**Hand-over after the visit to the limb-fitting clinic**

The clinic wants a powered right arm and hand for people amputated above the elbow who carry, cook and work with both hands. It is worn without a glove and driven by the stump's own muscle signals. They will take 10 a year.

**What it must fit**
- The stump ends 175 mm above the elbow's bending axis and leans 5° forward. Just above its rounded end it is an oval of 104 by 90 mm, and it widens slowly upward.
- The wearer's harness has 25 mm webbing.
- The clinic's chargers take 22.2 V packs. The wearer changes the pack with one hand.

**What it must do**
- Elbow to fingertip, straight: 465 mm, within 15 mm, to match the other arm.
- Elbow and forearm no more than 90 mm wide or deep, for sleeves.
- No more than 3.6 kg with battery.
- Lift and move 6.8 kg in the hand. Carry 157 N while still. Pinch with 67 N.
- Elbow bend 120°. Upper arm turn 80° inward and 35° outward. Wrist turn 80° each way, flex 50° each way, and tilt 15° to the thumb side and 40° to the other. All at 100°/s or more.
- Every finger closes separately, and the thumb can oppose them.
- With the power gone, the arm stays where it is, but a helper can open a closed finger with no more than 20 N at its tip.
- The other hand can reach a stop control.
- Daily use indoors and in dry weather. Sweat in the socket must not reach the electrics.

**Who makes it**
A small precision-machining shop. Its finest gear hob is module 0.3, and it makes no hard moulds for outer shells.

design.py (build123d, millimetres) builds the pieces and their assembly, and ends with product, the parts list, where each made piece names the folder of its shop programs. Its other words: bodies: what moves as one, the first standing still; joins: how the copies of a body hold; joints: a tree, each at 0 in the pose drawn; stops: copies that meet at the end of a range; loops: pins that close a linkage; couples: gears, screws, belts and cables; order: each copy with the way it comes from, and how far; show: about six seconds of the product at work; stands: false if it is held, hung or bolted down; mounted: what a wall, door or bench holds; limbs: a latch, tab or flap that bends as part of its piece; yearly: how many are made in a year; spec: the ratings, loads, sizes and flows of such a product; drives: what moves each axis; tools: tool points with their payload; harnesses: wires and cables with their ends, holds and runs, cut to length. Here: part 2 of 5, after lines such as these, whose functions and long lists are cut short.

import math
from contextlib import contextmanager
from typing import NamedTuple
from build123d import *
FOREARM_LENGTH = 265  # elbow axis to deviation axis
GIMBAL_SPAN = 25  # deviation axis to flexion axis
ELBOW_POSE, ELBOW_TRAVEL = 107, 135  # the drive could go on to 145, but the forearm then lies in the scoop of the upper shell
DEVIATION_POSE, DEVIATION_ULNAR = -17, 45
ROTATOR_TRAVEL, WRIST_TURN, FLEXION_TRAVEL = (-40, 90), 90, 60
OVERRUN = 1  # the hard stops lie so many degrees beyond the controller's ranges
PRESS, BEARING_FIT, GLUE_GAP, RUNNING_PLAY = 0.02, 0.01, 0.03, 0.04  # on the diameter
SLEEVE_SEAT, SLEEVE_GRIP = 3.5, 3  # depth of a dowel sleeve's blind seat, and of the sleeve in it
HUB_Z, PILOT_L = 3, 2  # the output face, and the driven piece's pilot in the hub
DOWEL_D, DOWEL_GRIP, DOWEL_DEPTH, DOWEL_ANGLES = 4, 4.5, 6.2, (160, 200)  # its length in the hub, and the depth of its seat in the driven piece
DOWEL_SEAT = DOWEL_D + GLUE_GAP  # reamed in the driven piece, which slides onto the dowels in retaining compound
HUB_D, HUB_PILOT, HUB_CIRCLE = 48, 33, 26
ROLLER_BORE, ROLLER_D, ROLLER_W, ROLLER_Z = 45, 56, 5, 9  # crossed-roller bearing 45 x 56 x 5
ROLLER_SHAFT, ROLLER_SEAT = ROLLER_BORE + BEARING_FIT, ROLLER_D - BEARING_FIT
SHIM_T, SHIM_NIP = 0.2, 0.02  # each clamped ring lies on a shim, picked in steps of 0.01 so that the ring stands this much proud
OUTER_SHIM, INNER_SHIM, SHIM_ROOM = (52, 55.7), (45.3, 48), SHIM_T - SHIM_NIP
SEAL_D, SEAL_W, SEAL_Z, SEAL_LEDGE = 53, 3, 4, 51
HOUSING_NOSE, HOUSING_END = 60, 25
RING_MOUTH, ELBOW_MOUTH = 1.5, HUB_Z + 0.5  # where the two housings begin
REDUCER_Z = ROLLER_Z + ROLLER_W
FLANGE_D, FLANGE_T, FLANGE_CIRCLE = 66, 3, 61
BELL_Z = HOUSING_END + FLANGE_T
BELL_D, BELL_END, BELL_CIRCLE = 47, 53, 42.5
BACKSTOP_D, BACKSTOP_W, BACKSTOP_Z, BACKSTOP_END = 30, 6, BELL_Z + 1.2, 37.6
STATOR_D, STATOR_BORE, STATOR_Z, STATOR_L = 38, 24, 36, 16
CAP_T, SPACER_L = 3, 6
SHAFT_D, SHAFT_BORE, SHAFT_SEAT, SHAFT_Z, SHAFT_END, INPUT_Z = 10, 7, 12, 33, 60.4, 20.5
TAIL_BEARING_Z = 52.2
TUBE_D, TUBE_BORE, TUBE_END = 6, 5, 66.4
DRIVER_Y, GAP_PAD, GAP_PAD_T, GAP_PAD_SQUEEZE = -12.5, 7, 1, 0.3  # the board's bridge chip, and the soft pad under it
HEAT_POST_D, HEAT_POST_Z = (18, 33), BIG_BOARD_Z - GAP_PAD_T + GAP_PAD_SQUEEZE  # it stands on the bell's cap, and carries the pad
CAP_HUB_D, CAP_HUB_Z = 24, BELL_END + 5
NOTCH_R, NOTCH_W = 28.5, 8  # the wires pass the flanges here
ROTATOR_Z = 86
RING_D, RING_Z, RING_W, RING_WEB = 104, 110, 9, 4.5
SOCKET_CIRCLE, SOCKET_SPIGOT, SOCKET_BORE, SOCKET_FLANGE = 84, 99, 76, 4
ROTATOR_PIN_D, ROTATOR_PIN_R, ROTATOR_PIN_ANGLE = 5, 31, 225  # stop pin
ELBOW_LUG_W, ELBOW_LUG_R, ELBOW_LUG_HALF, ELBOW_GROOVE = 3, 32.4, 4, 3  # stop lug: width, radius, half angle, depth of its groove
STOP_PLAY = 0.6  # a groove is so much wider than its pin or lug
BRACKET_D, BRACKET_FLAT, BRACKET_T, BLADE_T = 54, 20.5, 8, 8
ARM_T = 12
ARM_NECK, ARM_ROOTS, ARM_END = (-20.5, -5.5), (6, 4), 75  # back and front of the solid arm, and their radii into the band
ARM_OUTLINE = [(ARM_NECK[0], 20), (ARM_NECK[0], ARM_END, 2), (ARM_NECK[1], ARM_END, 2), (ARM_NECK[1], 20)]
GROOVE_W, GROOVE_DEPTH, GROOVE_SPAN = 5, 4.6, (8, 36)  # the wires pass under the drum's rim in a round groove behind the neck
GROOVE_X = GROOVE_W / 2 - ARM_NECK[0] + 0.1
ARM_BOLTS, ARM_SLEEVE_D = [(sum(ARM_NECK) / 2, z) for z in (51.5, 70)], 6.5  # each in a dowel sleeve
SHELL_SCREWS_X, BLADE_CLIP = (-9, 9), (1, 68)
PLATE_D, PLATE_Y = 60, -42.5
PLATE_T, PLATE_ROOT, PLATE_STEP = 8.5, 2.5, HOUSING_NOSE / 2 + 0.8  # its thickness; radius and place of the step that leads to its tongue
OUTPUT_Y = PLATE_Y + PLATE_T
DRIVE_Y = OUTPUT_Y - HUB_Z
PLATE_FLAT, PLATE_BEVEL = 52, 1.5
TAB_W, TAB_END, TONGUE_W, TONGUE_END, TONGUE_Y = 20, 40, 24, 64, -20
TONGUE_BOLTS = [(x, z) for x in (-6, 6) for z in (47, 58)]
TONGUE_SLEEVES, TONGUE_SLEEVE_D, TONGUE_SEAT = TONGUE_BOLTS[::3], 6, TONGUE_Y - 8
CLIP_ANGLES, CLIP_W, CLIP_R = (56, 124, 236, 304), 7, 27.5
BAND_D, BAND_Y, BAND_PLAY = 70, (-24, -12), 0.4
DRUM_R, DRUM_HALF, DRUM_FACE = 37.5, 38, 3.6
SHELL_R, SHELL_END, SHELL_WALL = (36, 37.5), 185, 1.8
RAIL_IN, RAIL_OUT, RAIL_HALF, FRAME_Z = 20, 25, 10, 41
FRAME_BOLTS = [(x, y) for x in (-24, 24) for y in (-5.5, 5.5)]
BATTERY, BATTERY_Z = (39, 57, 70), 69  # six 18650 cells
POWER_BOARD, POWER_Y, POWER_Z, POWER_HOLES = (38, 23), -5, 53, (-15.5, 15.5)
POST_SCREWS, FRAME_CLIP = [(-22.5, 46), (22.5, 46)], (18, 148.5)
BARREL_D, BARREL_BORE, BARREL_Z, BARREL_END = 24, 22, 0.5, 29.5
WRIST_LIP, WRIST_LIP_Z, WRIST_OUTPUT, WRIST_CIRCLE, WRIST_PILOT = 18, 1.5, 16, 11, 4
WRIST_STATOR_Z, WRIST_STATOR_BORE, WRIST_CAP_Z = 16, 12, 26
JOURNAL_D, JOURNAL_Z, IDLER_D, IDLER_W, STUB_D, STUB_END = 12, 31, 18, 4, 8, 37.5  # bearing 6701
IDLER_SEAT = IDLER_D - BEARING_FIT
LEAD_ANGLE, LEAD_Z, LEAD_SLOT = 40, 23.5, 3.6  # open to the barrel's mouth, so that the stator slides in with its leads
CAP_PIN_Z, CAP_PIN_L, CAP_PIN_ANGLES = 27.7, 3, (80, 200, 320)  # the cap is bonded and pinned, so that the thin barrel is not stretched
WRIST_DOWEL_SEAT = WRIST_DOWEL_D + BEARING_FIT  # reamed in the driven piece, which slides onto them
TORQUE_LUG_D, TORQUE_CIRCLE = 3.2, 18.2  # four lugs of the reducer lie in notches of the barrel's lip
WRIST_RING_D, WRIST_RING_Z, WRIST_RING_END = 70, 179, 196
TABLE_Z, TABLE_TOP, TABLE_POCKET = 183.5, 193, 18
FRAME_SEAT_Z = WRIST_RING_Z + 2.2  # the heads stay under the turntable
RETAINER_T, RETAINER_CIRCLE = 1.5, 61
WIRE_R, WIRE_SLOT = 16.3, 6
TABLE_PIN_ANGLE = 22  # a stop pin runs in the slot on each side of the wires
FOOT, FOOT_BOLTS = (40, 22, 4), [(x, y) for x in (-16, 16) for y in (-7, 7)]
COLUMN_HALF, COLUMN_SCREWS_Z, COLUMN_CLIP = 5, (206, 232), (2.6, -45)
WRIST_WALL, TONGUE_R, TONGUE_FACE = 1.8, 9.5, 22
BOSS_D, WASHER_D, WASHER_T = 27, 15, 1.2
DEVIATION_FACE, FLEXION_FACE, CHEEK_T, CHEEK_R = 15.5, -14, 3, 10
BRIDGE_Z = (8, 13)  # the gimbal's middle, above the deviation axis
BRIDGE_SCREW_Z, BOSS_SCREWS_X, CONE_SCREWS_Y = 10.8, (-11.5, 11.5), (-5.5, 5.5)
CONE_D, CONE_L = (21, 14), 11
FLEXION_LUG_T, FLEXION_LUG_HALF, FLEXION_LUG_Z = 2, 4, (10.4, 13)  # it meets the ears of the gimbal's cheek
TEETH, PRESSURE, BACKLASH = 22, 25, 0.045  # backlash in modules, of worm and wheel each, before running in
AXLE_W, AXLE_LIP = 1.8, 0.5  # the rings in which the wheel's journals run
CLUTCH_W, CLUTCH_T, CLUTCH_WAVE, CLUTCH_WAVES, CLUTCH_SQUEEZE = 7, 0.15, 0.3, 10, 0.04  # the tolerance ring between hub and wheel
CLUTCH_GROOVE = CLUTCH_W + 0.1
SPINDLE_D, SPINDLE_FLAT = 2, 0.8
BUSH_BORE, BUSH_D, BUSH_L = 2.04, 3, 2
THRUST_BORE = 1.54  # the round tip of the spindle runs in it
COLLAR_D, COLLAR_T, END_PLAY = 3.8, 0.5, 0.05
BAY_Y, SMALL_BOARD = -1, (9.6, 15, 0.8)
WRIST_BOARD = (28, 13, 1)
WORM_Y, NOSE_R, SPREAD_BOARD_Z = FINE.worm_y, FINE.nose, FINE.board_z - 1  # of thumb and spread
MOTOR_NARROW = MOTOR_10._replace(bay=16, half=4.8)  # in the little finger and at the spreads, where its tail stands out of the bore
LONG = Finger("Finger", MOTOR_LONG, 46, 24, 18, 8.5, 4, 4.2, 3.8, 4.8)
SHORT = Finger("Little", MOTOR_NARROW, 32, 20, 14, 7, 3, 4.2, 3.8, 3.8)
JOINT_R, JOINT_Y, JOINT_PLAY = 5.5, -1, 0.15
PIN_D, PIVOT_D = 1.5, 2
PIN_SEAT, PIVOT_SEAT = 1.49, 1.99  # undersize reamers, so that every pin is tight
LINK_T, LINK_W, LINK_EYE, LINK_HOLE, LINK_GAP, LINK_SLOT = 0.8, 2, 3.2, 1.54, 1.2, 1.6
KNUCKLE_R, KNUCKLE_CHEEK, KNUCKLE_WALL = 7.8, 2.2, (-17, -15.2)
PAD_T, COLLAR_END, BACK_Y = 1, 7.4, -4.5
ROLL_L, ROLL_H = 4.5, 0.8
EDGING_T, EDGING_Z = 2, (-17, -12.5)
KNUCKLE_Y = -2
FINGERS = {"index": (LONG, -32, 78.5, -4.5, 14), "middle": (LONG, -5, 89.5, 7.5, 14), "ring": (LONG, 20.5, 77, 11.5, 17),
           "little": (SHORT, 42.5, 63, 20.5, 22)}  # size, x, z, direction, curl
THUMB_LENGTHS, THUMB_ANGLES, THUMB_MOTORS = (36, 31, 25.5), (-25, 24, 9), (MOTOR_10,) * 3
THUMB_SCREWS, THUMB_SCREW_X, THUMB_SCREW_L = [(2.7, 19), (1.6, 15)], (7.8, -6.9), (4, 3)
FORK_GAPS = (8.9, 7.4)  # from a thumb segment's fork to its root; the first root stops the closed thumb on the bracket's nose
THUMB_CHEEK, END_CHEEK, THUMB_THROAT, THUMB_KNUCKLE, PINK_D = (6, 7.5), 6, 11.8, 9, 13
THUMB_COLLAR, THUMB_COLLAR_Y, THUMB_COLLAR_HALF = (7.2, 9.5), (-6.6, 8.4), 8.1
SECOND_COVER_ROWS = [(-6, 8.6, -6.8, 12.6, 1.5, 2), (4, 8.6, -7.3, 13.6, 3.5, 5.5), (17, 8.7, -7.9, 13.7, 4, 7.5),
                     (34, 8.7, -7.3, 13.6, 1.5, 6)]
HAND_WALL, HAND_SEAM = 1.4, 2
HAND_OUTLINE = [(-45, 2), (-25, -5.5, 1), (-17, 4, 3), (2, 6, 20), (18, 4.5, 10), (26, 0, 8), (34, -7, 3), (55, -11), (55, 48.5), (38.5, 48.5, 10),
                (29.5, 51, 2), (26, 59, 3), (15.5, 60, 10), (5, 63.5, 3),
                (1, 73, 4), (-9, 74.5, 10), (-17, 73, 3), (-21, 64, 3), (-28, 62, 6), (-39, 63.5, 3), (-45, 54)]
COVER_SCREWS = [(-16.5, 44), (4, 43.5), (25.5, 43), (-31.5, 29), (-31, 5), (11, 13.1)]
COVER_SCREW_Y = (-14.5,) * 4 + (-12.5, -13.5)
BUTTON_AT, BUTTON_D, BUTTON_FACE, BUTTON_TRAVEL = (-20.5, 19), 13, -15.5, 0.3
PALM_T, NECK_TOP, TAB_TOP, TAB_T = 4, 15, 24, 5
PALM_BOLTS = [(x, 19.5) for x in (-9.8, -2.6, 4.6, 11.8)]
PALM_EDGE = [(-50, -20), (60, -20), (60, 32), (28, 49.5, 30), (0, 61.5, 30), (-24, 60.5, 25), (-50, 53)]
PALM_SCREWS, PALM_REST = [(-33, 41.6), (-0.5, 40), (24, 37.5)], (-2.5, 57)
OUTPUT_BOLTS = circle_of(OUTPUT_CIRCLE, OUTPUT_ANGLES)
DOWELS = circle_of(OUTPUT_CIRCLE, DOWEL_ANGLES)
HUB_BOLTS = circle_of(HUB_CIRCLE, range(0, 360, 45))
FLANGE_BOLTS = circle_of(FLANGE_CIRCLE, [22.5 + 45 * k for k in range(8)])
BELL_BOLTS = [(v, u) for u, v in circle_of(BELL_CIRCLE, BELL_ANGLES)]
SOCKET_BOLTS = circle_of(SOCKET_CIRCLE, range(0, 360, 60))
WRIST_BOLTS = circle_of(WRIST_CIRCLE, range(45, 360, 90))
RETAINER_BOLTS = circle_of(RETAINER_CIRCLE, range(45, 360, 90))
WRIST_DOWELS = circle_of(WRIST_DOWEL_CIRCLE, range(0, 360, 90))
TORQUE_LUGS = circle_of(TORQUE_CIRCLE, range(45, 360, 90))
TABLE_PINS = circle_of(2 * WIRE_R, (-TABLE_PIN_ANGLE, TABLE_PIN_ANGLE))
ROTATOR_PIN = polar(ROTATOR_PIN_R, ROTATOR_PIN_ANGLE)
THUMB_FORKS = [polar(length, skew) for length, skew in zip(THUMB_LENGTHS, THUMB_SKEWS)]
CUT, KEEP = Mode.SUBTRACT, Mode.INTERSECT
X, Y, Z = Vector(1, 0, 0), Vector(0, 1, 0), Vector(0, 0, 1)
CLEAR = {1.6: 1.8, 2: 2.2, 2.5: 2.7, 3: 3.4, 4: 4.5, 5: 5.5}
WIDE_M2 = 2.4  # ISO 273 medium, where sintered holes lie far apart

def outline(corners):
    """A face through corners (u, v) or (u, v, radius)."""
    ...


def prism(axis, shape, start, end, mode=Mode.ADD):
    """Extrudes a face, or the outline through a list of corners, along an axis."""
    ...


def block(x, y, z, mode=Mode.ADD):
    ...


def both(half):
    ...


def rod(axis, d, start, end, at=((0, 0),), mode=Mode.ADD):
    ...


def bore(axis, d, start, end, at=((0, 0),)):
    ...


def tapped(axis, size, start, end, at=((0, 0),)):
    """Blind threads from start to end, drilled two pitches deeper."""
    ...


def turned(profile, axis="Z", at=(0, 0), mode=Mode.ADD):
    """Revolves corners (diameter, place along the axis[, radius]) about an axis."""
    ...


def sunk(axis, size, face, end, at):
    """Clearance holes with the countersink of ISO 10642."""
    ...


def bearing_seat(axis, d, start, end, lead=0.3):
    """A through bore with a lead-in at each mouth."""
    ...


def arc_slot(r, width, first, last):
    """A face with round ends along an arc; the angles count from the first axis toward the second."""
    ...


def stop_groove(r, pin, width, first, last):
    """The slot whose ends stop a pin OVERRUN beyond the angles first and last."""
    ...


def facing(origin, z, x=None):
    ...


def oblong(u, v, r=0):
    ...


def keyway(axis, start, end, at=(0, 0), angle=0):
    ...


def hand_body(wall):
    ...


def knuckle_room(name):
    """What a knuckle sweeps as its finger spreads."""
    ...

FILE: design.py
def make_back_cover():
    with BuildPart() as room:
        add(hand_body(HAND_WALL))
        for spot, seat in zip(COVER_SCREWS, COVER_SCREW_Y):
            turned([(0, -PALM_T), (4.2, -PALM_T), (4.2, seat + 2.5), (6.4, seat + 1.2), (6.4, -20), (0, -20)], "Y", spot, CUT)
        block((29, 35.8), (-13.55, 0), (13.9, 24))  # room for the supply plug
    with BuildPart() as part:
        add(hand_body(0))
        add(room.part, mode=CUT)
        prism("Y", HAND_OUTLINE, -30, HAND_SEAM, KEEP)
        for name in FINGERS:
            prism("Y", knuckle_room(name), KNUCKLE_Y - KNUCKLE_R - EDGING_T - 0.3, 30, CUT)
        bore("X", BARREL_D + 0.6, FLEXION_FACE, FLEXION_FACE + JOURNAL_Z)
        bore("Y", WIDE_M2, -30, 0, COVER_SCREWS)
        for spot, seat in zip(COVER_SCREWS, COVER_SCREW_Y):
            bore("Y", 4.4, -30, seat, [spot])
        bore("Y", BUTTON_D + 0.8, -30, -10, [BUTTON_AT])
    return part.part


def make_palm_shell():
    with BuildPart() as room:
        add(hand_body(HAND_WALL))
        for spot in PALM_SCREWS:
            turned([(0, 0), (4.2, 0), (4.2, 13), (6.4, 14.5), (6.4, 22), (0, 22)], "Y", spot, CUT)
        bore("Y", 4.2, 2 * MOTOR_NARROW.half, 22, [PALM_REST])
    with BuildPart() as part:
        add(hand_body(0))
        add(room.part, mode=CUT)
        prism("Y", HAND_OUTLINE, HAND_SEAM, 30, KEEP)
        rod("Y", 4.2, 0, HAND_SEAM, PALM_SCREWS)
        prism("Y", PALM_EDGE, 0, 30, KEEP)
        prism("Y", [(-50, -20), (-50, 38.5), (-11.5, 38.5, 5), (-11.5, 11, 3), (30, 11, 8), (34, -20)], 0, 30, CUT)  # thumb and wrist move here
        bore("Y", CLEAR[2], 0, 30, PALM_SCREWS)
        bore("Y", 4.4, 16, 30, PALM_SCREWS)
    return part.part


def make_button():
    """Its face lies 0.5 or more below the cover, so that leaning on the hand doesn't work it."""
    with BuildPart() as part:
        turned([(0, BUTTON_FACE), (BUTTON_D, BUTTON_FACE, 0.6), (BUTTON_D, -14.1), (BUTTON_D + 2, -14.1), (BUTTON_D + 2, -13.2), (6, -13.2), (6, -10.8),
                (3.8, -10.8), (3.8, -13.2), (0, -13.2)], "Y")
    return part.part


BEZEL_FLOOR, BEZEL_T = 0.7, 1.7
BEZEL_PROFILE = [(0, 0), (PINK_D + 1, 0), (PINK_D + 1, BEZEL_T - 0.3), (PINK_D + 0.4, BEZEL_T), (PINK_D - 0.8, BEZEL_T), (PINK_D - 0.8, BEZEL_FLOOR),
                 (0, BEZEL_FLOOR)]


def make_thumb_bezel():
    """The bright rim round the cap; it covers the end of the key."""
    with BuildPart() as part:
        turned(BEZEL_PROFILE)
    return part.part


def make_thumb_cap():
    with BuildPart() as part:
        turned([(0, BEZEL_FLOOR), (PINK_D - 1.2, BEZEL_FLOOR), (PINK_D - 1.2, 1.9, 0.5), (0, 1.9)])
    return part.part


def cover_roll(half, back, z):
    """A raised roll across a cover's back, beside the middle joint."""
    prism("X", [(back + 0.8, z - ROLL_L / 2), (back - ROLL_H, z - ROLL_L / 2 + 0.6, 1.8), (back - ROLL_H, z + ROLL_L / 2 - 0.6, 1.8),
                (back + 0.8, z + ROLL_L / 2)], *both(half))


def first_cover(f):
    belly, end = f.motor.belly, f.first - JOINT_R - 0.6
    section = lambda half, back: outline([(-half + 0.4, belly), (-half, 4, 20), (-half, back + 2.2, 1.5), (-2.6, back, 2), (2.6, back, 2),
                                          (half, back + 2.2, 1.5), (half, 4, 20), (half - 0.4, belly)])
    with BuildPart() as part:
        loft([Pos(0, 0, z) * section(half, back) for z, half, back in ((KNUCKLE_R + 0.4, f.half + 0.2, -7.9), (f.first / 2, f.half + 0.2, -7.9),
                (end, f.half - 0.1 * (f is LONG) + 0.1 * (f is SHORT), -7.5))])
        block(both(f.motor.half + LINK_GAP), (BACK_Y, 20), (0, end), CUT)
        prism("X", [(-7.5, end - 1), (-7.5, f.first + 1.6, 4), (-6.3, f.first + 3.4), (-5.7, f.first + 3), (JOINT_Y - JOINT_R - 0.05, f.first + 1.4),
                    (JOINT_Y - JOINT_R - 0.05, end - 1)], *both(f.tongue - 0.1))  # lip over the tongue
        if f is LONG:
            cover_roll(f.tongue + 0.3, -7.5, f.first - 1.6)
        block(both(2.6), (-6.7, 0), (0, f.motor.mouth + 4), CUT)
        prism("X", [(belly - 0.6, 0), (belly - 0.6, f.motor.mouth, 3), (3, end), (3, end + 1), (20, end + 1), (20, 0)], -12, 12, CUT)
    return part.part


def second_cover(f):
    half, start, end = f.half - 0.9, JOINT_R + 0.5, f.second - 2
    section = lambda half, back: outline([(-half, JOINT_R), (-half, back, 2.4), (half, back, 2.4), (half, JOINT_R)])
    with BuildPart() as part:
        loft([Pos(0, 0, z) * section(h, back) for z, h, back in ((-JOINT_R, half + 0.6, -6.6), (f.second / 2, half + 0.1, -6.9),
                                                                 (end, half - 0.3, -6.6))])
        block(both(f.motor.half), (-JOINT_R, 10), (-10, 40), CUT)
        block(both(f.tongue + 0.5), both(10), (-10, start - 2), CUT)
        prism("X", [(-8, 0.5), (-5.4, -1.5, 2), (-3.2, -4.6, 3), (0.2, -4.6, 1), (0.2, start, 2), (8, start + 2), (8, -8), (-8, -8)], -12, 12, CUT)  # ears over the pivot, clear of the links
        prism("X", [(-1, end + 1), (JOINT_R + 1, end - 6), (10, end + 1)], -12, 12, CUT)
        if f is LONG:
            cover_roll(f.tongue, -6.8, start - 2 + ROLL_L / 2)
    return part.part


def fingertip(f):
    half = f.half - 1
    with BuildPart() as part:
        loft([Pos(0, 0, COLLAR_END) * outline(oblong(both(half), both(6.2), 5)),
              Pos(0, 0, f.third) * outline(oblong(both(half - 0.4), both(5.6), 5))])
        fillet(part.faces().sort_by(Axis.Z)[-1].edges(), 4.4)
        prism("Z", tip_stub(f), COLLAR_END, f.third - 3, CUT)
    return part.part


def tip_stub(f):
    return oblong(both(f.tongue - 0.5), both(2), 1)


def edging(f):
    """A rubber bridge on the knuckle; the flexible circuit slides under it."""
    half = f.motor.half + LINK_GAP + KNUCKLE_CHEEK + 0.3
    with BuildPart() as part:
        prism("Z", [(-half, 0), (-half, -EDGING_T, 1.6), (half, -EDGING_T, 1.6), (half, 0), (2.6, 0), (2.6, -1.1), (-2.6, -1.1),
                    (-2.6, 0)], *EDGING_Z)
    return part.part


def thumb_cover(k, rows, side):
    """A tapered sleeve on a thumb segment, whose ears lap over the next fork; z runs from the segment's far joint back to its fork."""
    m, (y, z) = THUMB_MOTORS[k + 1], THUMB_FORKS[k]
    half, seat = m.half + JOINT_PLAY, THUMB_SCREW_X[k]
    with BuildPart() as part:
        loft([Pos(0, 0, level) * outline([(-wide, inner, small), (wide, inner, small), (wide, outer, large), (-wide, outer, large)])
              for level, wide, inner, outer, small, large in rows])
        prism("X", side, -12, 12, KEEP)
        prism("Z", [(-half, -6.4, 0.5), (half, -6.4, 0.5), (half, m.belly + JOINT_PLAY, m.half - 0.2), (-half, m.belly + JOINT_PLAY, m.half - 0.2)],
              -10, z + 10, CUT)
        block(both(THUMB_CHEEK[1] + JOINT_PLAY), (BAY_Y - (0.9 if k else 0.2), NOSE_R + 0.2), (z - FORK_GAPS[k] - 5.2, z + 10), CUT)  # over the fork's cheeks
        if k == 0:
            prism("X", [(-9, 7.8), (7.8, 7.8, 5.2), (7.8, 2.5), (16, 2.5), (16, -10), (-9, -10)], *both(SECOND_COVER_ROWS[-1][1] + 0.2), CUT)
            prism("X", [(NOSE_R, z - 8.2), (y + NOSE_R + 0.3, z - 3.6), (y + NOSE_R + 0.3, z), (NOSE_R, z)], *both(THUMB_CHEEK[1] + JOINT_PLAY), CUT)
            prism("X", [(-5.6, 22.4, 2), (0.4, 22.4, 2), (3.4, 29), (-5.6, 29)], -12, 0, CUT)  # the wires leave here
        else:
            prism("X", [(-9, 5.8), (4, 5.8, 6), (14, 0.8), (14, -10), (-9, -10)], *both(THUMB_CHEEK[1] + 0.2), CUT)
            block(both(THUMB_CHEEK[1] + JOINT_PLAY), both(14), (z - 8, z + 10), CUT)
            bore("X", 4.6, -12, 0, [(y, z)])
        bore("X", 4.6, -12, 0)  # the key goes in here
        bore("X", CLEAR[1.6], 0, 2 * seat, [THUMB_SCREWS[k]])
        bore("X", 3.5, seat, 2 * seat, [THUMB_SCREWS[k]])
    return part.part


def thumb_stub(mode=Mode.ADD):
    """What carries the thumb's rubber tip."""
    prism("Z", oblong(both(END_CHEEK + 1), (-4.6, 6.2), 0.5), THUMB_COLLAR[1], THUMB_THROAT + 1.6, mode)
    prism("Z", oblong(both(4), (-2, 3.5), 1.5), THUMB_THROAT, THUMB_LENGTHS[2] - 4, mode)


def make_thumb_tip():
    with BuildPart() as part:
        loft([Pos(0, 0, THUMB_COLLAR[1]) * outline(oblong(both(THUMB_COLLAR_HALF + 0.4), (-7.1, 8.8), 4.6)),
              Pos(0, 0, THUMB_LENGTHS[2]) * Rot(8, 0, 0) * outline(oblong(both(THUMB_COLLAR_HALF - 0.6), (-6.6, 7.4), 4.8))])
        fillet(part.faces().sort_by(Axis.Z)[-1].edges(), 4.4)
        thumb_stub(CUT)
    return part.part


# ======================================================================== Large drive, upper arm and forearm
def housing_bore(mouth):
    return [(ROLLER_SEAT + 1, HOUSING_END), (ROLLER_SEAT, HOUSING_END - 0.5), (ROLLER_SEAT, ROLLER_Z - SHIM_ROOM), (SEAL_LEDGE, ROLLER_Z - SHIM_ROOM),
            (SEAL_LEDGE, SEAL_Z + SEAL_W), (SEAL_D, SEAL_Z + SEAL_W), (SEAL_D, mouth + 0.5), (SEAL_D + 1, mouth)]


RING_START = RING_Z - ROTATOR_Z
UPPER_RING_PROFILE = housing_bore(RING_MOUTH) + [
    (HOUSING_NOSE - 0.4, RING_MOUTH), (FLANGE_D, 4.7), (FLANGE_D, HOUSING_END - RING_WEB, 2), (95, HOUSING_END - RING_WEB),
    (97, RING_START), (RING_D - 1, RING_START), (RING_D, RING_START + 0.5),
    (RING_D + 2, RING_START + RING_W - 0.5), (RING_D + 1, RING_START + RING_W), (SOCKET_SPIGOT, RING_START + RING_W),
    (SOCKET_SPIGOT, HOUSING_END + 0.6), (SOCKET_SPIGOT - 1.2, HOUSING_END)]

def make_upper_ring():
    """The rotator's housing; its rim is the bright ring."""
    with BuildPart() as part:
        turned(UPPER_RING_PROFILE)
        tapped("Z", 2.5, HOUSING_END, HOUSING_END - 7, FLANGE_BOLTS)
        bore("Z", 4, HOUSING_END - RING_WEB, HOUSING_END, SOCKET_BOLTS)
        ends = [90 - ROTATOR_PIN_ANGLE + angle for angle in ROTATOR_TRAVEL]
        prism("Z", stop_groove(ROTATOR_PIN_R, ROTATOR_PIN_D, ROTATOR_PIN_D + STOP_PLAY, *ends), 0, 7, CUT)
    return part.part


def make_socket_clamp_ring():
    with BuildPart() as part:
        rod("Z", SOCKET_CIRCLE + 9, 0, RETAINER_T)
        bore("Z", SOCKET_BORE, 0, RETAINER_T)
        bore("Z", CLEAR[4], 0, RETAINER_T, SOCKET_BOLTS)
    return part.part


def shim(inside, outside):
    with BuildPart() as part:
        rod("Z", outside, 0, SHIM_T)
        bore("Z", inside, 0, SHIM_T)
    return part.part


def make_outer_shim():
    return shim(*OUTER_SHIM)


def make_inner_shim():
    return shim(*INNER_SHIM)


def make_elbow_housing():
    """The bright band of the elbow, with the arm that reaches into the upper shell along +y."""
    band = BAND_Y[0] - DRIVE_Y
    with BuildPart() as part:
        rod("Z", BAND_D, band, HOUSING_END)
        prism("Z", [(-x, *rest) for x, *rest in ARM_OUTLINE], HOUSING_END - ARM_T, HOUSING_END)
        for x, radius in zip(ARM_NECK, ARM_ROOTS):
            fillet(part.edges().filter_by(Axis.Z).sort_by_distance((-x, BAND_D / 2, band))[0], radius)
        rod("Z", HOUSING_NOSE, ELBOW_MOUTH + 1.5, band)
        rod("Z", HOUSING_NOSE - 2, ELBOW_MOUTH, band)  # clears the root of the plate's step
        turned([(0, 0), (0, HOUSING_END)] + housing_bore(ELBOW_MOUTH) + [(SEAL_D + 1, 0)], mode=CUT)
        tapped("Z", 2.5, HOUSING_END, HOUSING_END - 7, elbow_flange_bolts())
        bore("Z", 5, HOUSING_END - ARM_T, HOUSING_END, [(-x, z) for x, z in ARM_BOLTS])
        bore("Z", ARM_SLEEVE_D, HOUSING_END - SLEEVE_SEAT, HOUSING_END, [(-x, z) for x, z in ARM_BOLTS])
        ends = 270 - ELBOW_TRAVEL - ELBOW_LUG_HALF, 270 + ELBOW_LUG_HALF
        prism("Z", stop_groove(ELBOW_LUG_R, ELBOW_LUG_W, ELBOW_LUG_W + STOP_PLAY, *ends), band, band + ELBOW_GROOVE, CUT)
        groove = oblong(both(GROOVE_W / 2), both(GROOVE_DEPTH), GROOVE_W / 2)
        prism("Y", Pos(GROOVE_X, HOUSING_END) * outline(groove), *GROOVE_SPAN, CUT)
    return part.part


ELBOW_CLOCK = 45  # the flanges' notch faces the wire groove


def elbow_flange_bolts():
    return [tuple((Rot(0, 0, -ELBOW_CLOCK) * Pos(*spot)).position)[:2] for spot in FLANGE_BOLTS]


HUB_PROFILE = [(HUB_PILOT + 1, HUB_Z), (HUB_D - 0.6, HUB_Z), (HUB_D, HUB_Z + 0.6),
               (HUB_D, ROLLER_Z - 1.5), (HUB_D - 1, ROLLER_Z - SHIM_ROOM),  # the cone opens the seal's lip
               (ROLLER_SHAFT, ROLLER_Z - SHIM_ROOM), (ROLLER_SHAFT, REDUCER_Z - 0.4), (ROLLER_BORE - 0.8, REDUCER_Z),
               (TUBE_D, REDUCER_Z), (TUBE_D, ROLLER_Z), (HUB_PILOT, ROLLER_Z), (HUB_PILOT, HUB_Z + 0.5)]


def make_output_hub():
    with BuildPart() as part:
        turned(HUB_PROFILE)
        tapped("Z", 2.5, HUB_Z, HUB_Z + 7, OUTPUT_BOLTS)
        bore("Z", DOWEL_D, HUB_Z, HUB_Z + DOWEL_GRIP + 0.5, DOWELS)
        bore("Z", CLEAR[3], ROLLER_Z, REDUCER_Z, HUB_BOLTS)
    return part.part


BELL_PROFILE = [(BACKSTOP_D + 0.8, BELL_Z), (FLANGE_D, BELL_Z), (FLANGE_D, BELL_Z + FLANGE_T), (BELL_D, BELL_Z + FLANGE_T, 1), (BELL_D, BELL_END),
                (STATOR_D + 0.6, BELL_END), (STATOR_D, BELL_END - 0.3),
                (STATOR_D, STATOR_Z), (BACKSTOP_D + GLUE_GAP, STATOR_Z), (BACKSTOP_D + GLUE_GAP, BELL_Z + 0.4)]


def wire_notch(start, end):
    prism("Z", oblong(both(NOTCH_W / 2), (NOTCH_R, FLANGE_D), 3.2), start, end, CUT)


def make_motor_bell():
    with BuildPart() as part:
        turned(BELL_PROFILE)
        bore("Z", CLEAR[2.5], BELL_Z, BELL_Z + FLANGE_T, FLANGE_BOLTS)
        tapped("Z", 2, BELL_END, BELL_END - 6.5, BELL_BOLTS)
        wire_notch(BELL_Z, BELL_Z + FLANGE_T)
        block(both(2.6), (-BELL_D, 0), (BELL_END - 6, BELL_END), CUT)  # the stator's leads
    return part.part


BELL_CAP_PROFILE = [(19.6, TAIL_BEARING_Z), (STATOR_D - 0.6, TAIL_BEARING_Z), (STATOR_D - 0.04, TAIL_BEARING_Z + 0.3), (STATOR_D - 0.04, BELL_END),
                    (BELL_D, BELL_END), (BELL_D, BELL_END + CAP_T), (HEAT_POST_D[1], BELL_END + CAP_T), (HEAT_POST_D[1], HEAT_POST_Z),
                    (HEAT_POST_D[0], HEAT_POST_Z), (HEAT_POST_D[0], CAP_HUB_Z), (16, CAP_HUB_Z), (16, TAIL_BEARING_Z + 5), (19 - BEARING_FIT, TAIL_BEARING_Z + 5),
                    (19 - BEARING_FIT, TAIL_BEARING_Z + 0.3)]  # seat of bearing 6800


def make_bell_cap():
    """Of its turned collar one post is left, which takes the heat of the board's bridge."""
    post = outline(oblong(both(GAP_PAD / 2), (-BELL_D / 2, 0)))
    with BuildSketch() as foot:
        Circle(CAP_HUB_D / 2)
        add(post)
        fillet(foot.vertices().group_by(Axis.Y)[1], 3.2)
    with BuildPart() as waste:
        rod("Z", BELL_D, BELL_END + CAP_T, HEAT_POST_Z)
        prism("Z", foot.sketch.face(), BELL_END, CAP_HUB_Z, CUT)
        prism("Z", post, BELL_END, HEAT_POST_Z, CUT)
    with BuildPart() as part:
        turned(BELL_CAP_PROFILE)
        add(waste.part, mode=CUT)
        bore("Z", CLEAR[2], BELL_END, BELL_END + CAP_T, BELL_BOLTS)
    return part.part


SHAFT_FLAT = 4.5
SHAFT_PROFILE = [(SHAFT_BORE, SHAFT_Z), (SHAFT_D - 0.6, SHAFT_Z), (SHAFT_D - GLUE_GAP, SHAFT_Z + 0.5), (SHAFT_D - GLUE_GAP, BACKSTOP_END),
                 (SHAFT_SEAT, BACKSTOP_END), (SHAFT_SEAT, TAIL_BEARING_Z),
                 (SHAFT_D + BEARING_FIT, TAIL_BEARING_Z), (SHAFT_D + BEARING_FIT, SHAFT_END - 0.3), (SHAFT_D - 0.6, SHAFT_END),
                 (SHAFT_BORE, SHAFT_END)]


def make_hollow_shaft():
    with BuildPart() as part:
        turned(SHAFT_PROFILE)
        block((SHAFT_FLAT, 6), both(6), (SHAFT_Z, BACKSTOP_END - 0.6), CUT)
    return part.part


TUBE_PROFILE = [(TUBE_BORE, ROLLER_Z + 0.4), (TUBE_BORE + 0.4, ROLLER_Z), (TUBE_D - 0.2, ROLLER_Z), (TUBE_D - GLUE_GAP, ROLLER_Z + 0.4),
                (TUBE_D - GLUE_GAP, REDUCER_Z), (TUBE_D, REDUCER_Z + 0.2), (TUBE_D, TUBE_END - 0.2), (TUBE_D - 0.2, TUBE_END),
                (TUBE_BORE + 0.4, TUBE_END), (TUBE_BORE, TUBE_END - 0.4)]  # the mouths are eased for the wires


def make_wire_tube():
    with BuildPart() as part:
        turned(TUBE_PROFILE)
    return part.part


def bracket_disc(play):
    with BuildSketch() as disc:
        Circle(BRACKET_D / 2 + play)
        with Locations((BRACKET_FLAT + play, 0)):
            Rectangle(20, BRACKET_D, align=(Align.MIN, Align.CENTER), mode=CUT)
    return disc.sketch.face()


def make_upper_bracket():
    under, face = ROTATOR_Z - BRACKET_T, ROTATOR_Z + HUB_Z
    with BuildPart() as part:
        prism("Z", bracket_disc(0), under, face)
        turned(oblong((HUB_D, 2 * BRACKET_D), (ROTATOR_Z, face)), mode=CUT)
        rod("Z", HUB_PILOT - 0.04, face, face + PILOT_L)
        prism("Z", Pos(*ROTATOR_PIN) * Rot(0, 0, 225 - ROTATOR_PIN_ANGLE) * outline([(-5, -5, 5), (20, -5), (20, 20), (-5, 20)]), under, ROTATOR_Z)
        bore("Z", ROTATOR_PIN_D - BEARING_FIT, under, ROTATOR_Z, [ROTATOR_PIN])
        prism("Y", [(-21, under), (-21, 45.5, 4), (-11.8, 45.5, 3), (12, 70, 3), (12, under)], *both(BLADE_T / 2))
        bore("Z", CLEAR[2.5], under, face, [(v, u) for u, v in OUTPUT_BOLTS])
        bore("Z", DOWEL_SEAT, face - DOWEL_DEPTH, face, [(v, u) for u, v in DOWELS])
        bore("Y", CLEAR[5], *both(BLADE_T / 2), ARM_BOLTS)
        bore("Y", ARM_SLEEVE_D, *both(BLADE_T / 2), ARM_BOLTS)
        bore("Y", 2, *both(BLADE_T / 2), [BLADE_CLIP])
        prism("Z", oblong(both(3.2), (-3.2, 12), 3.1), under - 3, face + PILOT_L, CUT)  # the wires leave the tube here
        tapped("Y", 3, BRACKET_D / 2, 18, [(x, under + BRACKET_T / 2) for x in SHELL_SCREWS_X])
    return part.part


def make_elbow_plate():
    band = BAND_D / 2 + 0.6
    with BuildPart() as part:
        turned([(0, PLATE_Y), (PLATE_FLAT, PLATE_Y), (PLATE_D, PLATE_Y + PLATE_BEVEL), (PLATE_D, OUTPUT_Y), (0, OUTPUT_Y)], "Y")
        rod("Y", HUB_PILOT - 0.04, OUTPUT_Y, OUTPUT_Y + PILOT_L)
        block(both(TAB_W / 2), (PLATE_Y, OUTPUT_Y), (0, TAB_END))
        block(both(TONGUE_W / 2), (PLATE_Y + PLATE_BEVEL, OUTPUT_Y), (0, TAB_END - 3))
        prism("X", [(DRIVE_Y, HUB_D / 2), (OUTPUT_Y, HUB_D / 2), (OUTPUT_Y, PLATE_STEP, PLATE_ROOT), (BAND_Y[0] - 0.6, PLATE_STEP),
                    (BAND_Y[0] - 0.6, TAB_END), (DRIVE_Y, TAB_END)], *both(TONGUE_W / 2))  # the step round the housing's nose
        block(both(TONGUE_W / 2), (-32.5, TONGUE_Y), (band, TONGUE_END))
        prism("Y", arc_slot(ELBOW_LUG_R, ELBOW_LUG_W, 90 - ELBOW_LUG_HALF, 90 + ELBOW_LUG_HALF), BAND_Y[0] - 0.6,
              BAND_Y[0] + ELBOW_GROOVE - 0.3)  # stop lug
        for angle in CLIP_ANGLES:
            prism("Y", Rot(0, 0, angle) * outline(oblong(both(CLIP_W / 2), (CLIP_R, DRUM_R), 1.6)), PLATE_Y, OUTPUT_Y, CUT)
        bore("Y", CLEAR[2.5], PLATE_Y, OUTPUT_Y, OUTPUT_BOLTS)
        bore("Y", 4.8, PLATE_Y, PLATE_Y + 2.5, OUTPUT_BOLTS)
        bore("Y", DOWEL_SEAT, OUTPUT_Y - DOWEL_DEPTH, OUTPUT_Y, DOWELS)
        bore("Y", CLEAR[4], -33, TONGUE_Y, TONGUE_BOLTS)
        bore("Y", 8, -33, TONGUE_SEAT, TONGUE_BOLTS)
        bore("Y", TONGUE_SLEEVE_D, TONGUE_Y - SLEEVE_SEAT, TONGUE_Y, TONGUE_SLEEVES)
    return part.part


def make_forearm_frame():
    shelf, top = BATTERY_Z - 0.1, BATTERY_Z + BATTERY[2] + 0.3
    with BuildPart() as part:
        block(both(RAIL_OUT), both(RAIL_HALF), (FRAME_Z, WRIST_RING_Z))
        prism("Y", [(-RAIL_OUT, WRIST_RING_Z - 16), (RAIL_OUT, WRIST_RING_Z - 16), (RAIL_OUT + 3, WRIST_RING_Z - 12), (RAIL_OUT + 3, WRIST_RING_Z),
                    (-RAIL_OUT - 3, WRIST_RING_Z), (-RAIL_OUT - 3, WRIST_RING_Z - 12)], *both(RAIL_HALF))
        block(both(RAIL_OUT), (TONGUE_Y, 0), (FRAME_Z, shelf))
        prism("Y", oblong(both(RAIL_IN), (shelf, top), 3.2), -30, 30, CUT)
        prism("Y", oblong(both(RAIL_IN), (top + 3, 200), 4.2), -30, 30, CUT)
        block(both(RAIL_IN), (RAIL_HALF - 5.5, RAIL_HALF), (top, top + WRIST_BOARD[1]))  # carries the rotator's board
        prism("Y", oblong(both(5), (TABLE_Z - STUB_END + 1.5, WRIST_RING_Z), 3.2), 0, 30, CUT)
        prism("Y", oblong(both(RAIL_IN), (30, shelf - 3), 3.2), POWER_Y - 3, 30, CUT)
        for x in POWER_HOLES:
            boss = [(RAIL_IN + 1, -5), (RAIL_IN, -5), (RAIL_IN, -2.5, 2.2), (abs(x) - 2.5, -2.5, 2.4)]
            prism("Y", [(math.copysign(u, x), POWER_Z + side * v, *r) for side in both(1) for u, v, *r in boss[::-side]], POWER_Y - 3, POWER_Y)
        tapped("Y", 2, POWER_Y, POWER_Y - 5.2, [(x, POWER_Z) for x in POWER_HOLES])
        bore("Y", 4, TONGUE_Y, POWER_Y - 3, TONGUE_BOLTS)
        bore("Y", TONGUE_SLEEVE_D, TONGUE_Y, TONGUE_Y + SLEEVE_SEAT, TONGUE_SLEEVES)
        tapped("Y", 2.5, RAIL_HALF, RAIL_HALF - 6, POST_SCREWS)
        bore("Y", 2, RAIL_HALF - 5.5, RAIL_HALF, [FRAME_CLIP])
        tapped("Z", 3, WRIST_RING_Z, WRIST_RING_Z - 8, FRAME_BOLTS)
        for z in (76, 102):
            prism("X", oblong(both(5), (z, z + 20), 4.9), -30, 30, CUT)
    return part.part


# ======================================================================== Wrist
BARREL_CAVITY = [(0, 0), (WRIST_LIP, 0), (WRIST_LIP, WRIST_LIP_Z), (BARREL_BORE, WRIST_LIP_Z), (BARREL_BORE, BARREL_END - 0.3),
                 (BARREL_BORE + 0.6, BARREL_END), (0, BARREL_END)]
IN_RING, IN_COLUMN, IN_HAND = facing((0, 0, TABLE_Z), -Z, -X), facing((0, DEVIATION_FACE, 0), -Y, -X), facing((FLEXION_FACE, 0, 0), X, Y)  # the three modules
LEAD_WAY = Pos(0, 0, LEAD_Z) * Rot(0, 0, -LEAD_ANGLE) * facing((0, BARREL_BORE / 2, 0), Y, X)  # the stator's leads leave along its z
CAP_PINS = [Pos(0, 0, CAP_PIN_Z) * Rot(0, 0, -angle) * facing((0, BARREL_D / 2, 0), Y, X) for angle in CAP_PIN_ANGLES]
WRIST_ROLLER_Z = TABLE_Z + 1.5
WRIST_SHIM_Z, RETAINER_Z = WRIST_ROLLER_Z - SHIM_ROOM, WRIST_ROLLER_Z + ROLLER_W
WRIST_RING_PROFILE = [(WRIST_LIP, TABLE_Z - BARREL_Z)] + [(d, TABLE_Z - z) for d, z in BARREL_CAVITY[2:-1]] + [
    (BARREL_D + 1, TABLE_Z - BARREL_END), (BARREL_D + 1, WRIST_RING_Z), (WRIST_RING_D - 1, WRIST_RING_Z), (WRIST_RING_D, WRIST_RING_Z + 0.5),
        (WRIST_RING_D, WRIST_RING_END - 0.5), (WRIST_RING_D - 1, WRIST_RING_END),
    (FLANGE_D + 0.4, WRIST_RING_END), (FLANGE_D + 0.4, RETAINER_Z), (ROLLER_D + 0.6, RETAINER_Z), (ROLLER_SEAT, RETAINER_Z - 0.3),
        (ROLLER_SEAT, WRIST_SHIM_Z), (SEAL_D, WRIST_SHIM_Z), (SEAL_D, TABLE_Z - BARREL_Z)]


def barrel_openings(module):
    """The slot for the leads, the holes for the cap's pins and the notches for the reducer's lugs."""
    with Locations(module * Rot(0, 0, -LEAD_ANGLE) * Pos(0, BARREL_BORE / 2, LEAD_Z - LEAD_SLOT / 2)):
        Box(LEAD_SLOT, 4, BARREL_END - LEAD_Z + LEAD_SLOT, align=(Align.CENTER, Align.CENTER, Align.MIN), mode=CUT)
    with Locations([module * place for place in CAP_PINS]):
        Cylinder(PIN_D / 2, 4, mode=CUT)
    for spot in TORQUE_LUGS:
        add(module * Pos(*spot, BARREL_Z) * Solid.make_cylinder(TORQUE_LUG_D / 2, WRIST_LIP_Z - BARREL_Z), mode=CUT)


def make_wrist_ring():
    web = TABLE_Z - BARREL_Z
    with BuildPart() as part:
        turned(WRIST_RING_PROFILE)
        ends = [90 + angle for angle in both(WRIST_TURN + TABLE_PIN_ANGLE)]
        prism("Z", stop_groove(WIRE_R, DOWEL_D, WIRE_SLOT, *ends), WRIST_RING_Z, web, CUT)  # wires and stop pins swing with the wrist
        bore("Z", CLEAR[3], WRIST_RING_Z, web, FRAME_BOLTS)
        bore("Z", 6, FRAME_SEAT_Z, WRIST_ROLLER_Z, FRAME_BOLTS)
        tapped("Z", 2.5, RETAINER_Z, RETAINER_Z - 5.5, RETAINER_BOLTS)
        tapped("Y", 2.5, WRIST_RING_D / 2, WRIST_RING_D / 2 - 6.5, [(0, (WRIST_RING_Z + SHELL_END) / 2 - 0.5)])
        barrel_openings(IN_RING)
    return part.part


def make_bearing_retainer():
    with BuildPart() as part:
        rod("Z", FLANGE_D, 0, RETAINER_T)
        bore("Z", SEAL_D, 0, RETAINER_T)
        bore("Z", CLEAR[2.5], 0, RETAINER_T, RETAINER_BOLTS)
    return part.part


TABLE_END = RETAINER_Z - 0.8
TABLE_PROFILE = [(WRIST_PILOT, TABLE_Z), (HUB_D, TABLE_Z), (HUB_D, WRIST_ROLLER_Z), (ROLLER_SHAFT, WRIST_ROLLER_Z), (ROLLER_SHAFT, TABLE_END - 0.4),
                 (ROLLER_BORE - 0.8, TABLE_END), (TABLE_POCKET, TABLE_END), (TABLE_POCKET, TABLE_Z + 4), (WRIST_PILOT, TABLE_Z + 4)]
TABLE_CAP_PROFILE = [(TABLE_POCKET, TABLE_END + 0.05), (ROLLER_BORE - 0.04, TABLE_END + 0.05), (ROLLER_BORE - 0.04, RETAINER_Z), (HUB_D, RETAINER_Z),
                     (HUB_D, TABLE_TOP), (TABLE_POCKET + 0.8, TABLE_TOP), (TABLE_POCKET, TABLE_TOP - 0.4)]


def make_turntable():
    with BuildPart() as part:
        turned(TABLE_PROFILE)
        bore("Z", CLEAR[2.5], TABLE_Z, TABLE_TOP, WRIST_BOLTS)
        bore("Z", WRIST_DOWEL_SEAT, TABLE_Z, TABLE_TOP, WRIST_DOWELS)
        bore("Z", 3, TABLE_Z, TABLE_TOP, FOOT_BOLTS)
        bore("Z", 5, TABLE_Z, TABLE_TOP, [(0, WIRE_R)])
        bore("Z", DOWEL_D - BEARING_FIT, TABLE_Z, TABLE_TOP, TABLE_PINS)
    return part.part


def make_turntable_cap():
    """The screws of the column draw it onto the bearing's inner ring."""
    with BuildPart() as part:
        turned(TABLE_CAP_PROFILE)
        bore("Z", CLEAR[3], TABLE_END, TABLE_TOP, FOOT_BOLTS)
        bore("Z", 5, TABLE_END, TABLE_TOP, [(0, WIRE_R)])
    return part.part


def make_deviation_housing():
    """The barrel of the deviation drive on its column; the origin lies on the deviation axis."""
    foot = TABLE_TOP - FOREARM_LENGTH
    with BuildPart() as part:
        rod("Y", BARREL_D, DEVIATION_FACE - BARREL_END, DEVIATION_FACE - BARREL_Z)
        prism("Y", [(-FOOT[0] / 2, foot), (FOOT[0] / 2, foot), (FOOT[0] / 2, foot + FOOT[2]), (COLUMN_HALF, foot + FOOT[2], 6.5),
                    (COLUMN_HALF, -11.5, 6.2), (7.7, -9.1), (-7.7, -9.1), (-COLUMN_HALF, -11.5, 6.2), (-COLUMN_HALF, foot + FOOT[2], 6.5),
                    (-FOOT[0] / 2, foot + FOOT[2])], *both(FOOT[1] / 2))
        rod("Z", TABLE_POCKET - 0.04, foot - 1.5, foot)
        for side, angle in zip(both(1), (DEVIATION_POSE, DEVIATION_ULNAR)):  # shoulders that stop the gimbal's bridge
            prism("Y", Rot(0, 0, -angle - side * OVERRUN) * outline([(0, 0), (side * (BARREL_D / 2 - 0.1), 0), (side * BARREL_D / 2, BRIDGE_Z[0]),
                                                                     (0, BRIDGE_Z[0])]), *both(FOOT[1] / 2))
        turned([(d, DEVIATION_FACE - z) for d, z in BARREL_CAVITY], "Y", mode=CUT)
        barrel_openings(IN_COLUMN)
        bore("Z", CLEAR[3], foot, foot + FOOT[2], FOOT_BOLTS)
        tapped("Y", 2, -FOOT[1] / 2, 5 - FOOT[1] / 2, [COLUMN_CLIP])
        tapped("Y", 3, FOOT[1] / 2, FOOT[1] / 2 - 6, [(0, z - FOREARM_LENGTH) for z in COLUMN_SCREWS_Z])
    return part.part


def make_flexion_housing():
    ends = (FLEXION_FACE + BARREL_Z, FLEXION_FACE + BARREL_END)
    with BuildPart() as part:
        rod("X", BARREL_D, *ends)
        prism("X", [(-PALM_T, 0), (TAB_T, 0), (TAB_T, TAB_TOP), (0, TAB_TOP), (0, NECK_TOP), (-PALM_T, NECK_TOP)], *ends)
        block((FLEXION_FACE - FLEXION_LUG_T, ends[0]), both(FLEXION_LUG_HALF), FLEXION_LUG_Z)
        turned([(d, FLEXION_FACE + z) for d, z in BARREL_CAVITY], "X", mode=CUT)
        barrel_openings(IN_HAND)
        bore("Y", 3, 0, TAB_T, PALM_BOLTS)
        bore("Y", 2, -PALM_T, TAB_T, COVER_SCREWS[-1:])
    return part.part


def make_gimbal():
    """The bridge between deviation and flexion, with the two driven cheeks; the origin lies on the deviation axis."""
    right = FLEXION_FACE + JOURNAL_Z
    with BuildPart() as part:
        block((FLEXION_FACE - CHEEK_T, right), (-DEVIATION_FACE, DEVIATION_FACE + CHEEK_T), BRIDGE_Z)
        bore("Y", BARREL_D + 1, *both(DEVIATION_FACE))
        bore("X", BARREL_D + 1, FLEXION_FACE, right, [(0, GIMBAL_SPAN)])
        bore("Z", 12, *BRIDGE_Z)
        prism("Y", [(-CHEEK_R, BRIDGE_Z[0]), (-CHEEK_R, -CHEEK_R, CHEEK_R), (CHEEK_R, -CHEEK_R, CHEEK_R), (CHEEK_R, BRIDGE_Z[0])], DEVIATION_FACE,
              DEVIATION_FACE + CHEEK_T)
        prism("X", [(8, BRIDGE_Z[1]), (CHEEK_R, GIMBAL_SPAN - 2, 8), (CHEEK_R, GIMBAL_SPAN + CHEEK_R, CHEEK_R),
                    (-CHEEK_R, GIMBAL_SPAN + CHEEK_R, CHEEK_R), (-CHEEK_R, GIMBAL_SPAN - 2, 8), (-8, BRIDGE_Z[1])],
              FLEXION_FACE - CHEEK_T, FLEXION_FACE)
        for side in both(1):  # ears that stop the flexion
            ear = outline([(side * FLEXION_LUG_HALF, 0), (side * FLEXION_LUG_HALF, FLEXION_LUG_Z[1]), (side * 6.5, FLEXION_LUG_Z[1] - 1, 1.5),
                           (side * (CHEEK_R - 0.2), 0)])
            prism("X", Pos(0, GIMBAL_SPAN) * Rot(0, 0, -side * (FLEXION_TRAVEL + OVERRUN)) * ear, FLEXION_FACE - FLEXION_LUG_T, FLEXION_FACE)
        prism("Y", [(-18, BRIDGE_Z[0] + 4), (-18, BRIDGE_Z[0]), (FLEXION_FACE, BRIDGE_Z[0])], -20, 20, CUT)
        prism("Y", [(-17, BRIDGE_Z[1] - 1.8), (-17, BRIDGE_Z[1]), (-15.2, BRIDGE_Z[1])], 12, 20, CUT)  # passes the thumb's bracket
        sunk("Y", 2.5, DEVIATION_FACE + CHEEK_T, DEVIATION_FACE, WRIST_BOLTS)
        bore("Y", WRIST_PILOT, DEVIATION_FACE, 20)
        bore("Y", WRIST_DOWEL_SEAT, DEVIATION_FACE, 20, WRIST_DOWELS)
        sunk("X", 2.5, FLEXION_FACE - CHEEK_T, FLEXION_FACE, [(y, z + GIMBAL_SPAN) for y, z in WRIST_BOLTS])
        bore("X", WRIST_PILOT, -20, FLEXION_FACE, [(0, GIMBAL_SPAN)])
        bore("X", WRIST_DOWEL_SEAT, -20, FLEXION_FACE, [(y, z + GIMBAL_SPAN) for y, z in WRIST_DOWELS])
        tapped("Y", 2, -DEVIATION_FACE, -DEVIATION_FACE + 5, [(x, BRIDGE_SCREW_Z) for x in BOSS_SCREWS_X])
        tapped("X", 2, right, right - 4.5, [(y, BRIDGE_SCREW_Z) for y in CONE_SCREWS_Y])
    return part.part


def make_pivot_boss():
    screws = [(x, BRIDGE_SCREW_Z) for x in BOSS_SCREWS_X]
    with BuildPart() as part:
        rod("Z", BOSS_D, 0, IDLER_W)
        prism("Z", [(-13, 0), (13, 0), (14.5, BRIDGE_Z[1], 1.5), (-14.5, BRIDGE_Z[1], 1.5)], 0, IDLER_W - 2)
        bearing_seat("Z", IDLER_SEAT, 0, IDLER_W)
        bore("Z", CLEAR[2], 0, IDLER_W, screws)
    return part.part


CONE_FOOT_T = 2.5

CONE_PROFILE = [(IDLER_D + 0.6, 0), (38, 0), (38, CONE_FOOT_T), (CONE_D[0], CONE_FOOT_T), (CONE_D[0], IDLER_W), (CONE_D[1], CONE_L, 1), (0, CONE_L),
                (0, 7.5), (14, 7.5), (16, IDLER_W), (IDLER_SEAT, IDLER_W), (IDLER_SEAT, 0.3)]


def make_cone_cheek():
    with BuildPart() as part:
        turned(CONE_PROFILE)
        with BuildSketch():
            Circle(CONE_D[0] / 2 + 0.2)
            add(outline(oblong(both(8.5), (BRIDGE_Z[0] - GIMBAL_SPAN, 0), 2)))
        extrude(amount=CONE_L, mode=KEEP)
        sunk("Z", 2, CONE_FOOT_T, 0, [(y, BRIDGE_SCREW_Z - GIMBAL_SPAN) for y in CONE_SCREWS_Y])
    return part.part


WRIST_CAP_PROFILE = [(7.4, WRIST_CAP_Z), (BARREL_BORE - 0.6, WRIST_CAP_Z), (BARREL_BORE - GLUE_GAP, WRIST_CAP_Z + 0.3),
                     (BARREL_BORE - GLUE_GAP, BARREL_END), (BARREL_D, BARREL_END), (BARREL_D, JOURNAL_Z - 0.5), (13.4, JOURNAL_Z - 0.5),
                     (13.4, JOURNAL_Z), (JOURNAL_D + BEARING_FIT, JOURNAL_Z), (JOURNAL_D + BEARING_FIT, JOURNAL_Z + IDLER_W + 0.3),
                     (JOURNAL_D - 0.8, STUB_END - WRIST_WALL), (STUB_D, STUB_END - WRIST_WALL), (STUB_D, STUB_END),
                     (4, STUB_END), (4, WRIST_CAP_Z + 3.5), (5.6, WRIST_CAP_Z + 3.5), (5.6, WRIST_CAP_Z + 3), (7 + GLUE_GAP, WRIST_CAP_Z + 3),
                     (7 + GLUE_GAP, WRIST_CAP_Z + 0.2)]  # seat of bearing 683, M4 thread
WRIST_SHAFT_D, WRIST_SHAFT_FLAT = 3 + BEARING_FIT / 2, 1.1
WRIST_SHAFT_PROFILE = [(0, 10), (2.4, 10), (3 - GLUE_GAP, 10.3), (3 - GLUE_GAP, WRIST_STATOR_Z), (5, WRIST_STATOR_Z),
                       (5, WRIST_CAP_Z - 0.5), (4, WRIST_CAP_Z),
                       (WRIST_SHAFT_D, WRIST_CAP_Z), (WRIST_SHAFT_D, WRIST_CAP_Z + 2.7), (2.4, WRIST_CAP_Z + 3), (0, WRIST_CAP_Z + 3)]
WASHER_PROFILE = [(4.3, 0), (WASHER_D, 0), (WASHER_D, WASHER_T - 0.6), (WASHER_D - 3, WASHER_T), (4.3, WASHER_T)]
BUSH_PROFILE = [(BUSH_BORE, 0), (BUSH_D + PRESS, 0), (BUSH_D + PRESS, BUSH_L - 0.3), (BUSH_D - 0.2, BUSH_L), (BUSH_BORE, BUSH_L)]
THRUST_PROFILE = [(THRUST_BORE, 0), (COLLAR_D, 0), (COLLAR_D, COLLAR_T), (BUSH_D + PRESS, COLLAR_T), *BUSH_PROFILE[2:4], (THRUST_BORE, BUSH_L)]


def make_wrist_cap():
    with BuildPart() as part:
        turned(WRIST_CAP_PROFILE)
        with Locations(CAP_PINS):
            Hole(PIN_SEAT / 2, CAP_PIN_L + 1)
    return part.part


def make_wrist_shaft():
    with BuildPart() as part:
        turned(WRIST_SHAFT_PROFILE)
        block((WRIST_SHAFT_FLAT, 3), both(3), (9, WRIST_STATOR_Z - 1), CUT)
    return part.part


def make_pivot_washer():
    with BuildPart() as part:
        turned(WASHER_PROFILE)
    return part.part


def make_bush():
    with BuildPart() as part:
        turned(BUSH_PROFILE)
    return part.part


def make_thrust_bush():
    with BuildPart() as part:
        turned(THRUST_PROFILE)
    return part.part


# ======================================================================== Worm joint
def flatted(d, flat, play=0):
    with BuildSketch() as section:
        Circle(d / 2 + play)
        with Locations((flat + play, 0)):
            Rectangle(2, 3, align=(Align.MIN, Align.CENTER), mode=CUT)
    return section.sketch.face()


def worm_gap(g, d):
    """The width of the worm's groove at a diameter."""
    return g.lead / 2 + g.backlash + (d - g.worm_d) * math.tan(math.radians(PRESSURE))


def worm(g):
    corners = [(d / 2, side * worm_gap(g, d) / 2) for d, side in ((g.worm_root, -1), (g.worm_tip + 0.2, -1), (g.worm_tip + 0.2, 1), (g.worm_root, 1))]
    with BuildPart() as groove:
        with BuildLine():
            Helix(g.lead, g.lead, g.worm_d / 2)
        sweep(Plane.XZ * outline(corners), is_frenet=True)
    with BuildPart() as part:
        Cylinder(g.worm_tip / 2, 2 * g.worm_half, rotation=(0, 0, 100))
        for turn in range(-4, 4):
            add(Pos(0, 0, turn * g.lead) * groove.part, mode=CUT)
        prism("Z", flatted(SPINDLE_D, SPINDLE_FLAT), *both(g.worm_half), CUT)
    return part.part


def wheel_blank(g):
    half = [(g.wheel_d, g.wheel_half), (g.journal, g.wheel_half), (g.journal, g.wheel_end - 0.15), (g.journal - 0.3, g.wheel_end),
            (g.wheel_bore + 0.3, g.wheel_end), (g.wheel_bore, g.wheel_end - 0.3)]
    return [(d, -z) for d, z in half[::-1]] + half


def toothed(module, teeth, thicker, *radii):
    """Involute teeth, the first on +x. Each flank is an arc through the last three radii, and runs straight in to the first."""
    pitch, involute = module * teeth / 2, lambda a: math.tan(a) - a
    base, edges = pitch * math.cos(math.radians(PRESSURE)), []
    half = lambda r: (math.pi * module / 2 + thicker) / (2 * pitch) + involute(math.radians(PRESSURE)) - involute(math.acos(min(base / r, 1)))
    for k in range(teeth):
        left, right, following = ([Vector(r, 0).rotate(Axis.Z, tooth * 360 / teeth + side * math.degrees(half(r))) for r in radii]
                                  for tooth, side in ((k, -1), (k, 1), (k + 1, -1)))
        edges += [Edge.make_three_point_arc(*left[-3:]), Edge.make_line(left[-1], right[-1]), Edge.make_three_point_arc(*right[:-4:-1])]
        chain = right[:-2][::-1] + following[:-2]
        edges += [Edge.make_line(a, b) for a, b in zip(chain, chain[1:])]
    return Face(Wire(edges))


def wheel_section(g):
    pitch = g.module * TEETH / 2
    return toothed(g.module, TEETH, -g.backlash, pitch - 1.25 * g.module, pitch, g.wheel_d / 2)


def worm_wheel(g):  # the hob cuts no throat: each pair is run in at its rated torque, washed and greased
    with BuildPart() as part:
        turned(wheel_blank(g))
        rod("Z", g.journal, *both(g.wheel_end), mode=KEEP)
        loft([Pos(0, 0, z) * Rot(0, 0, 360 * z / g.wheel_lead) * wheel_section(g) for z in both(g.wheel_half)], ruled=True)
        bore("Z", g.wheel_bore, *both(g.wheel_end))
    return part.part


def hub_blank(g, hole=0):
    return [(hole, -g.hub_end), (g.hub_d, -g.hub_end), (g.hub_d, g.hub_end - 0.3), (g.hub_d - 0.4, g.hub_end), (hole, g.hub_end)]


def wheel_hub(g):
    """Keyed to the fork. Its collars centre the wheel, and its groove holds the tolerance ring."""
    with BuildPart() as part:
        turned(hub_blank(g))
        turned(oblong((g.groove_d, g.wheel_bore), both(CLUTCH_GROOVE / 2)), mode=CUT)
        keyway("Z", *both(g.hub_end))
    return part.part


def make_tolerance_ring(g):
    """The overload clutch. It slips above the drive's peak, so that a knocked digit yields and a closed hand can be prised open without current."""
    crest = g.wheel_bore / 2 + CLUTCH_SQUEEZE
    with BuildPart() as part:
        with BuildSketch():
            Circle(g.groove_d / 2 + CLUTCH_T)
            with PolarLocations(crest - 0.6, CLUTCH_WAVES, 180 / CLUTCH_WAVES):
                Circle(0.6)
            Circle((g.groove_d - PRESS) / 2, mode=CUT)
            Rectangle(g.wheel_bore, 0.3, align=(Align.MIN, Align.CENTER), mode=CUT)
        extrude(amount=CLUTCH_W / 2, both=True)
    return part.part


def axle_ring_profile(g):
    d, lip, inside = g.seat - GLUE_GAP, g.wheel_bore + 0.2, AXLE_W - AXLE_LIP
    return [(g.axle_bore + 0.3, 0), (d - 0.6, 0), (d, 0.3), (d, AXLE_W), (lip, AXLE_W), (lip, inside), (g.axle_bore, inside), (g.axle_bore, 0.15)]


def axle_ring(g):
    """A plain bearing for the bronze wheel; its lip takes the wheel's end."""
    with BuildPart() as part:
        turned(axle_ring_profile(g))
    return part.part
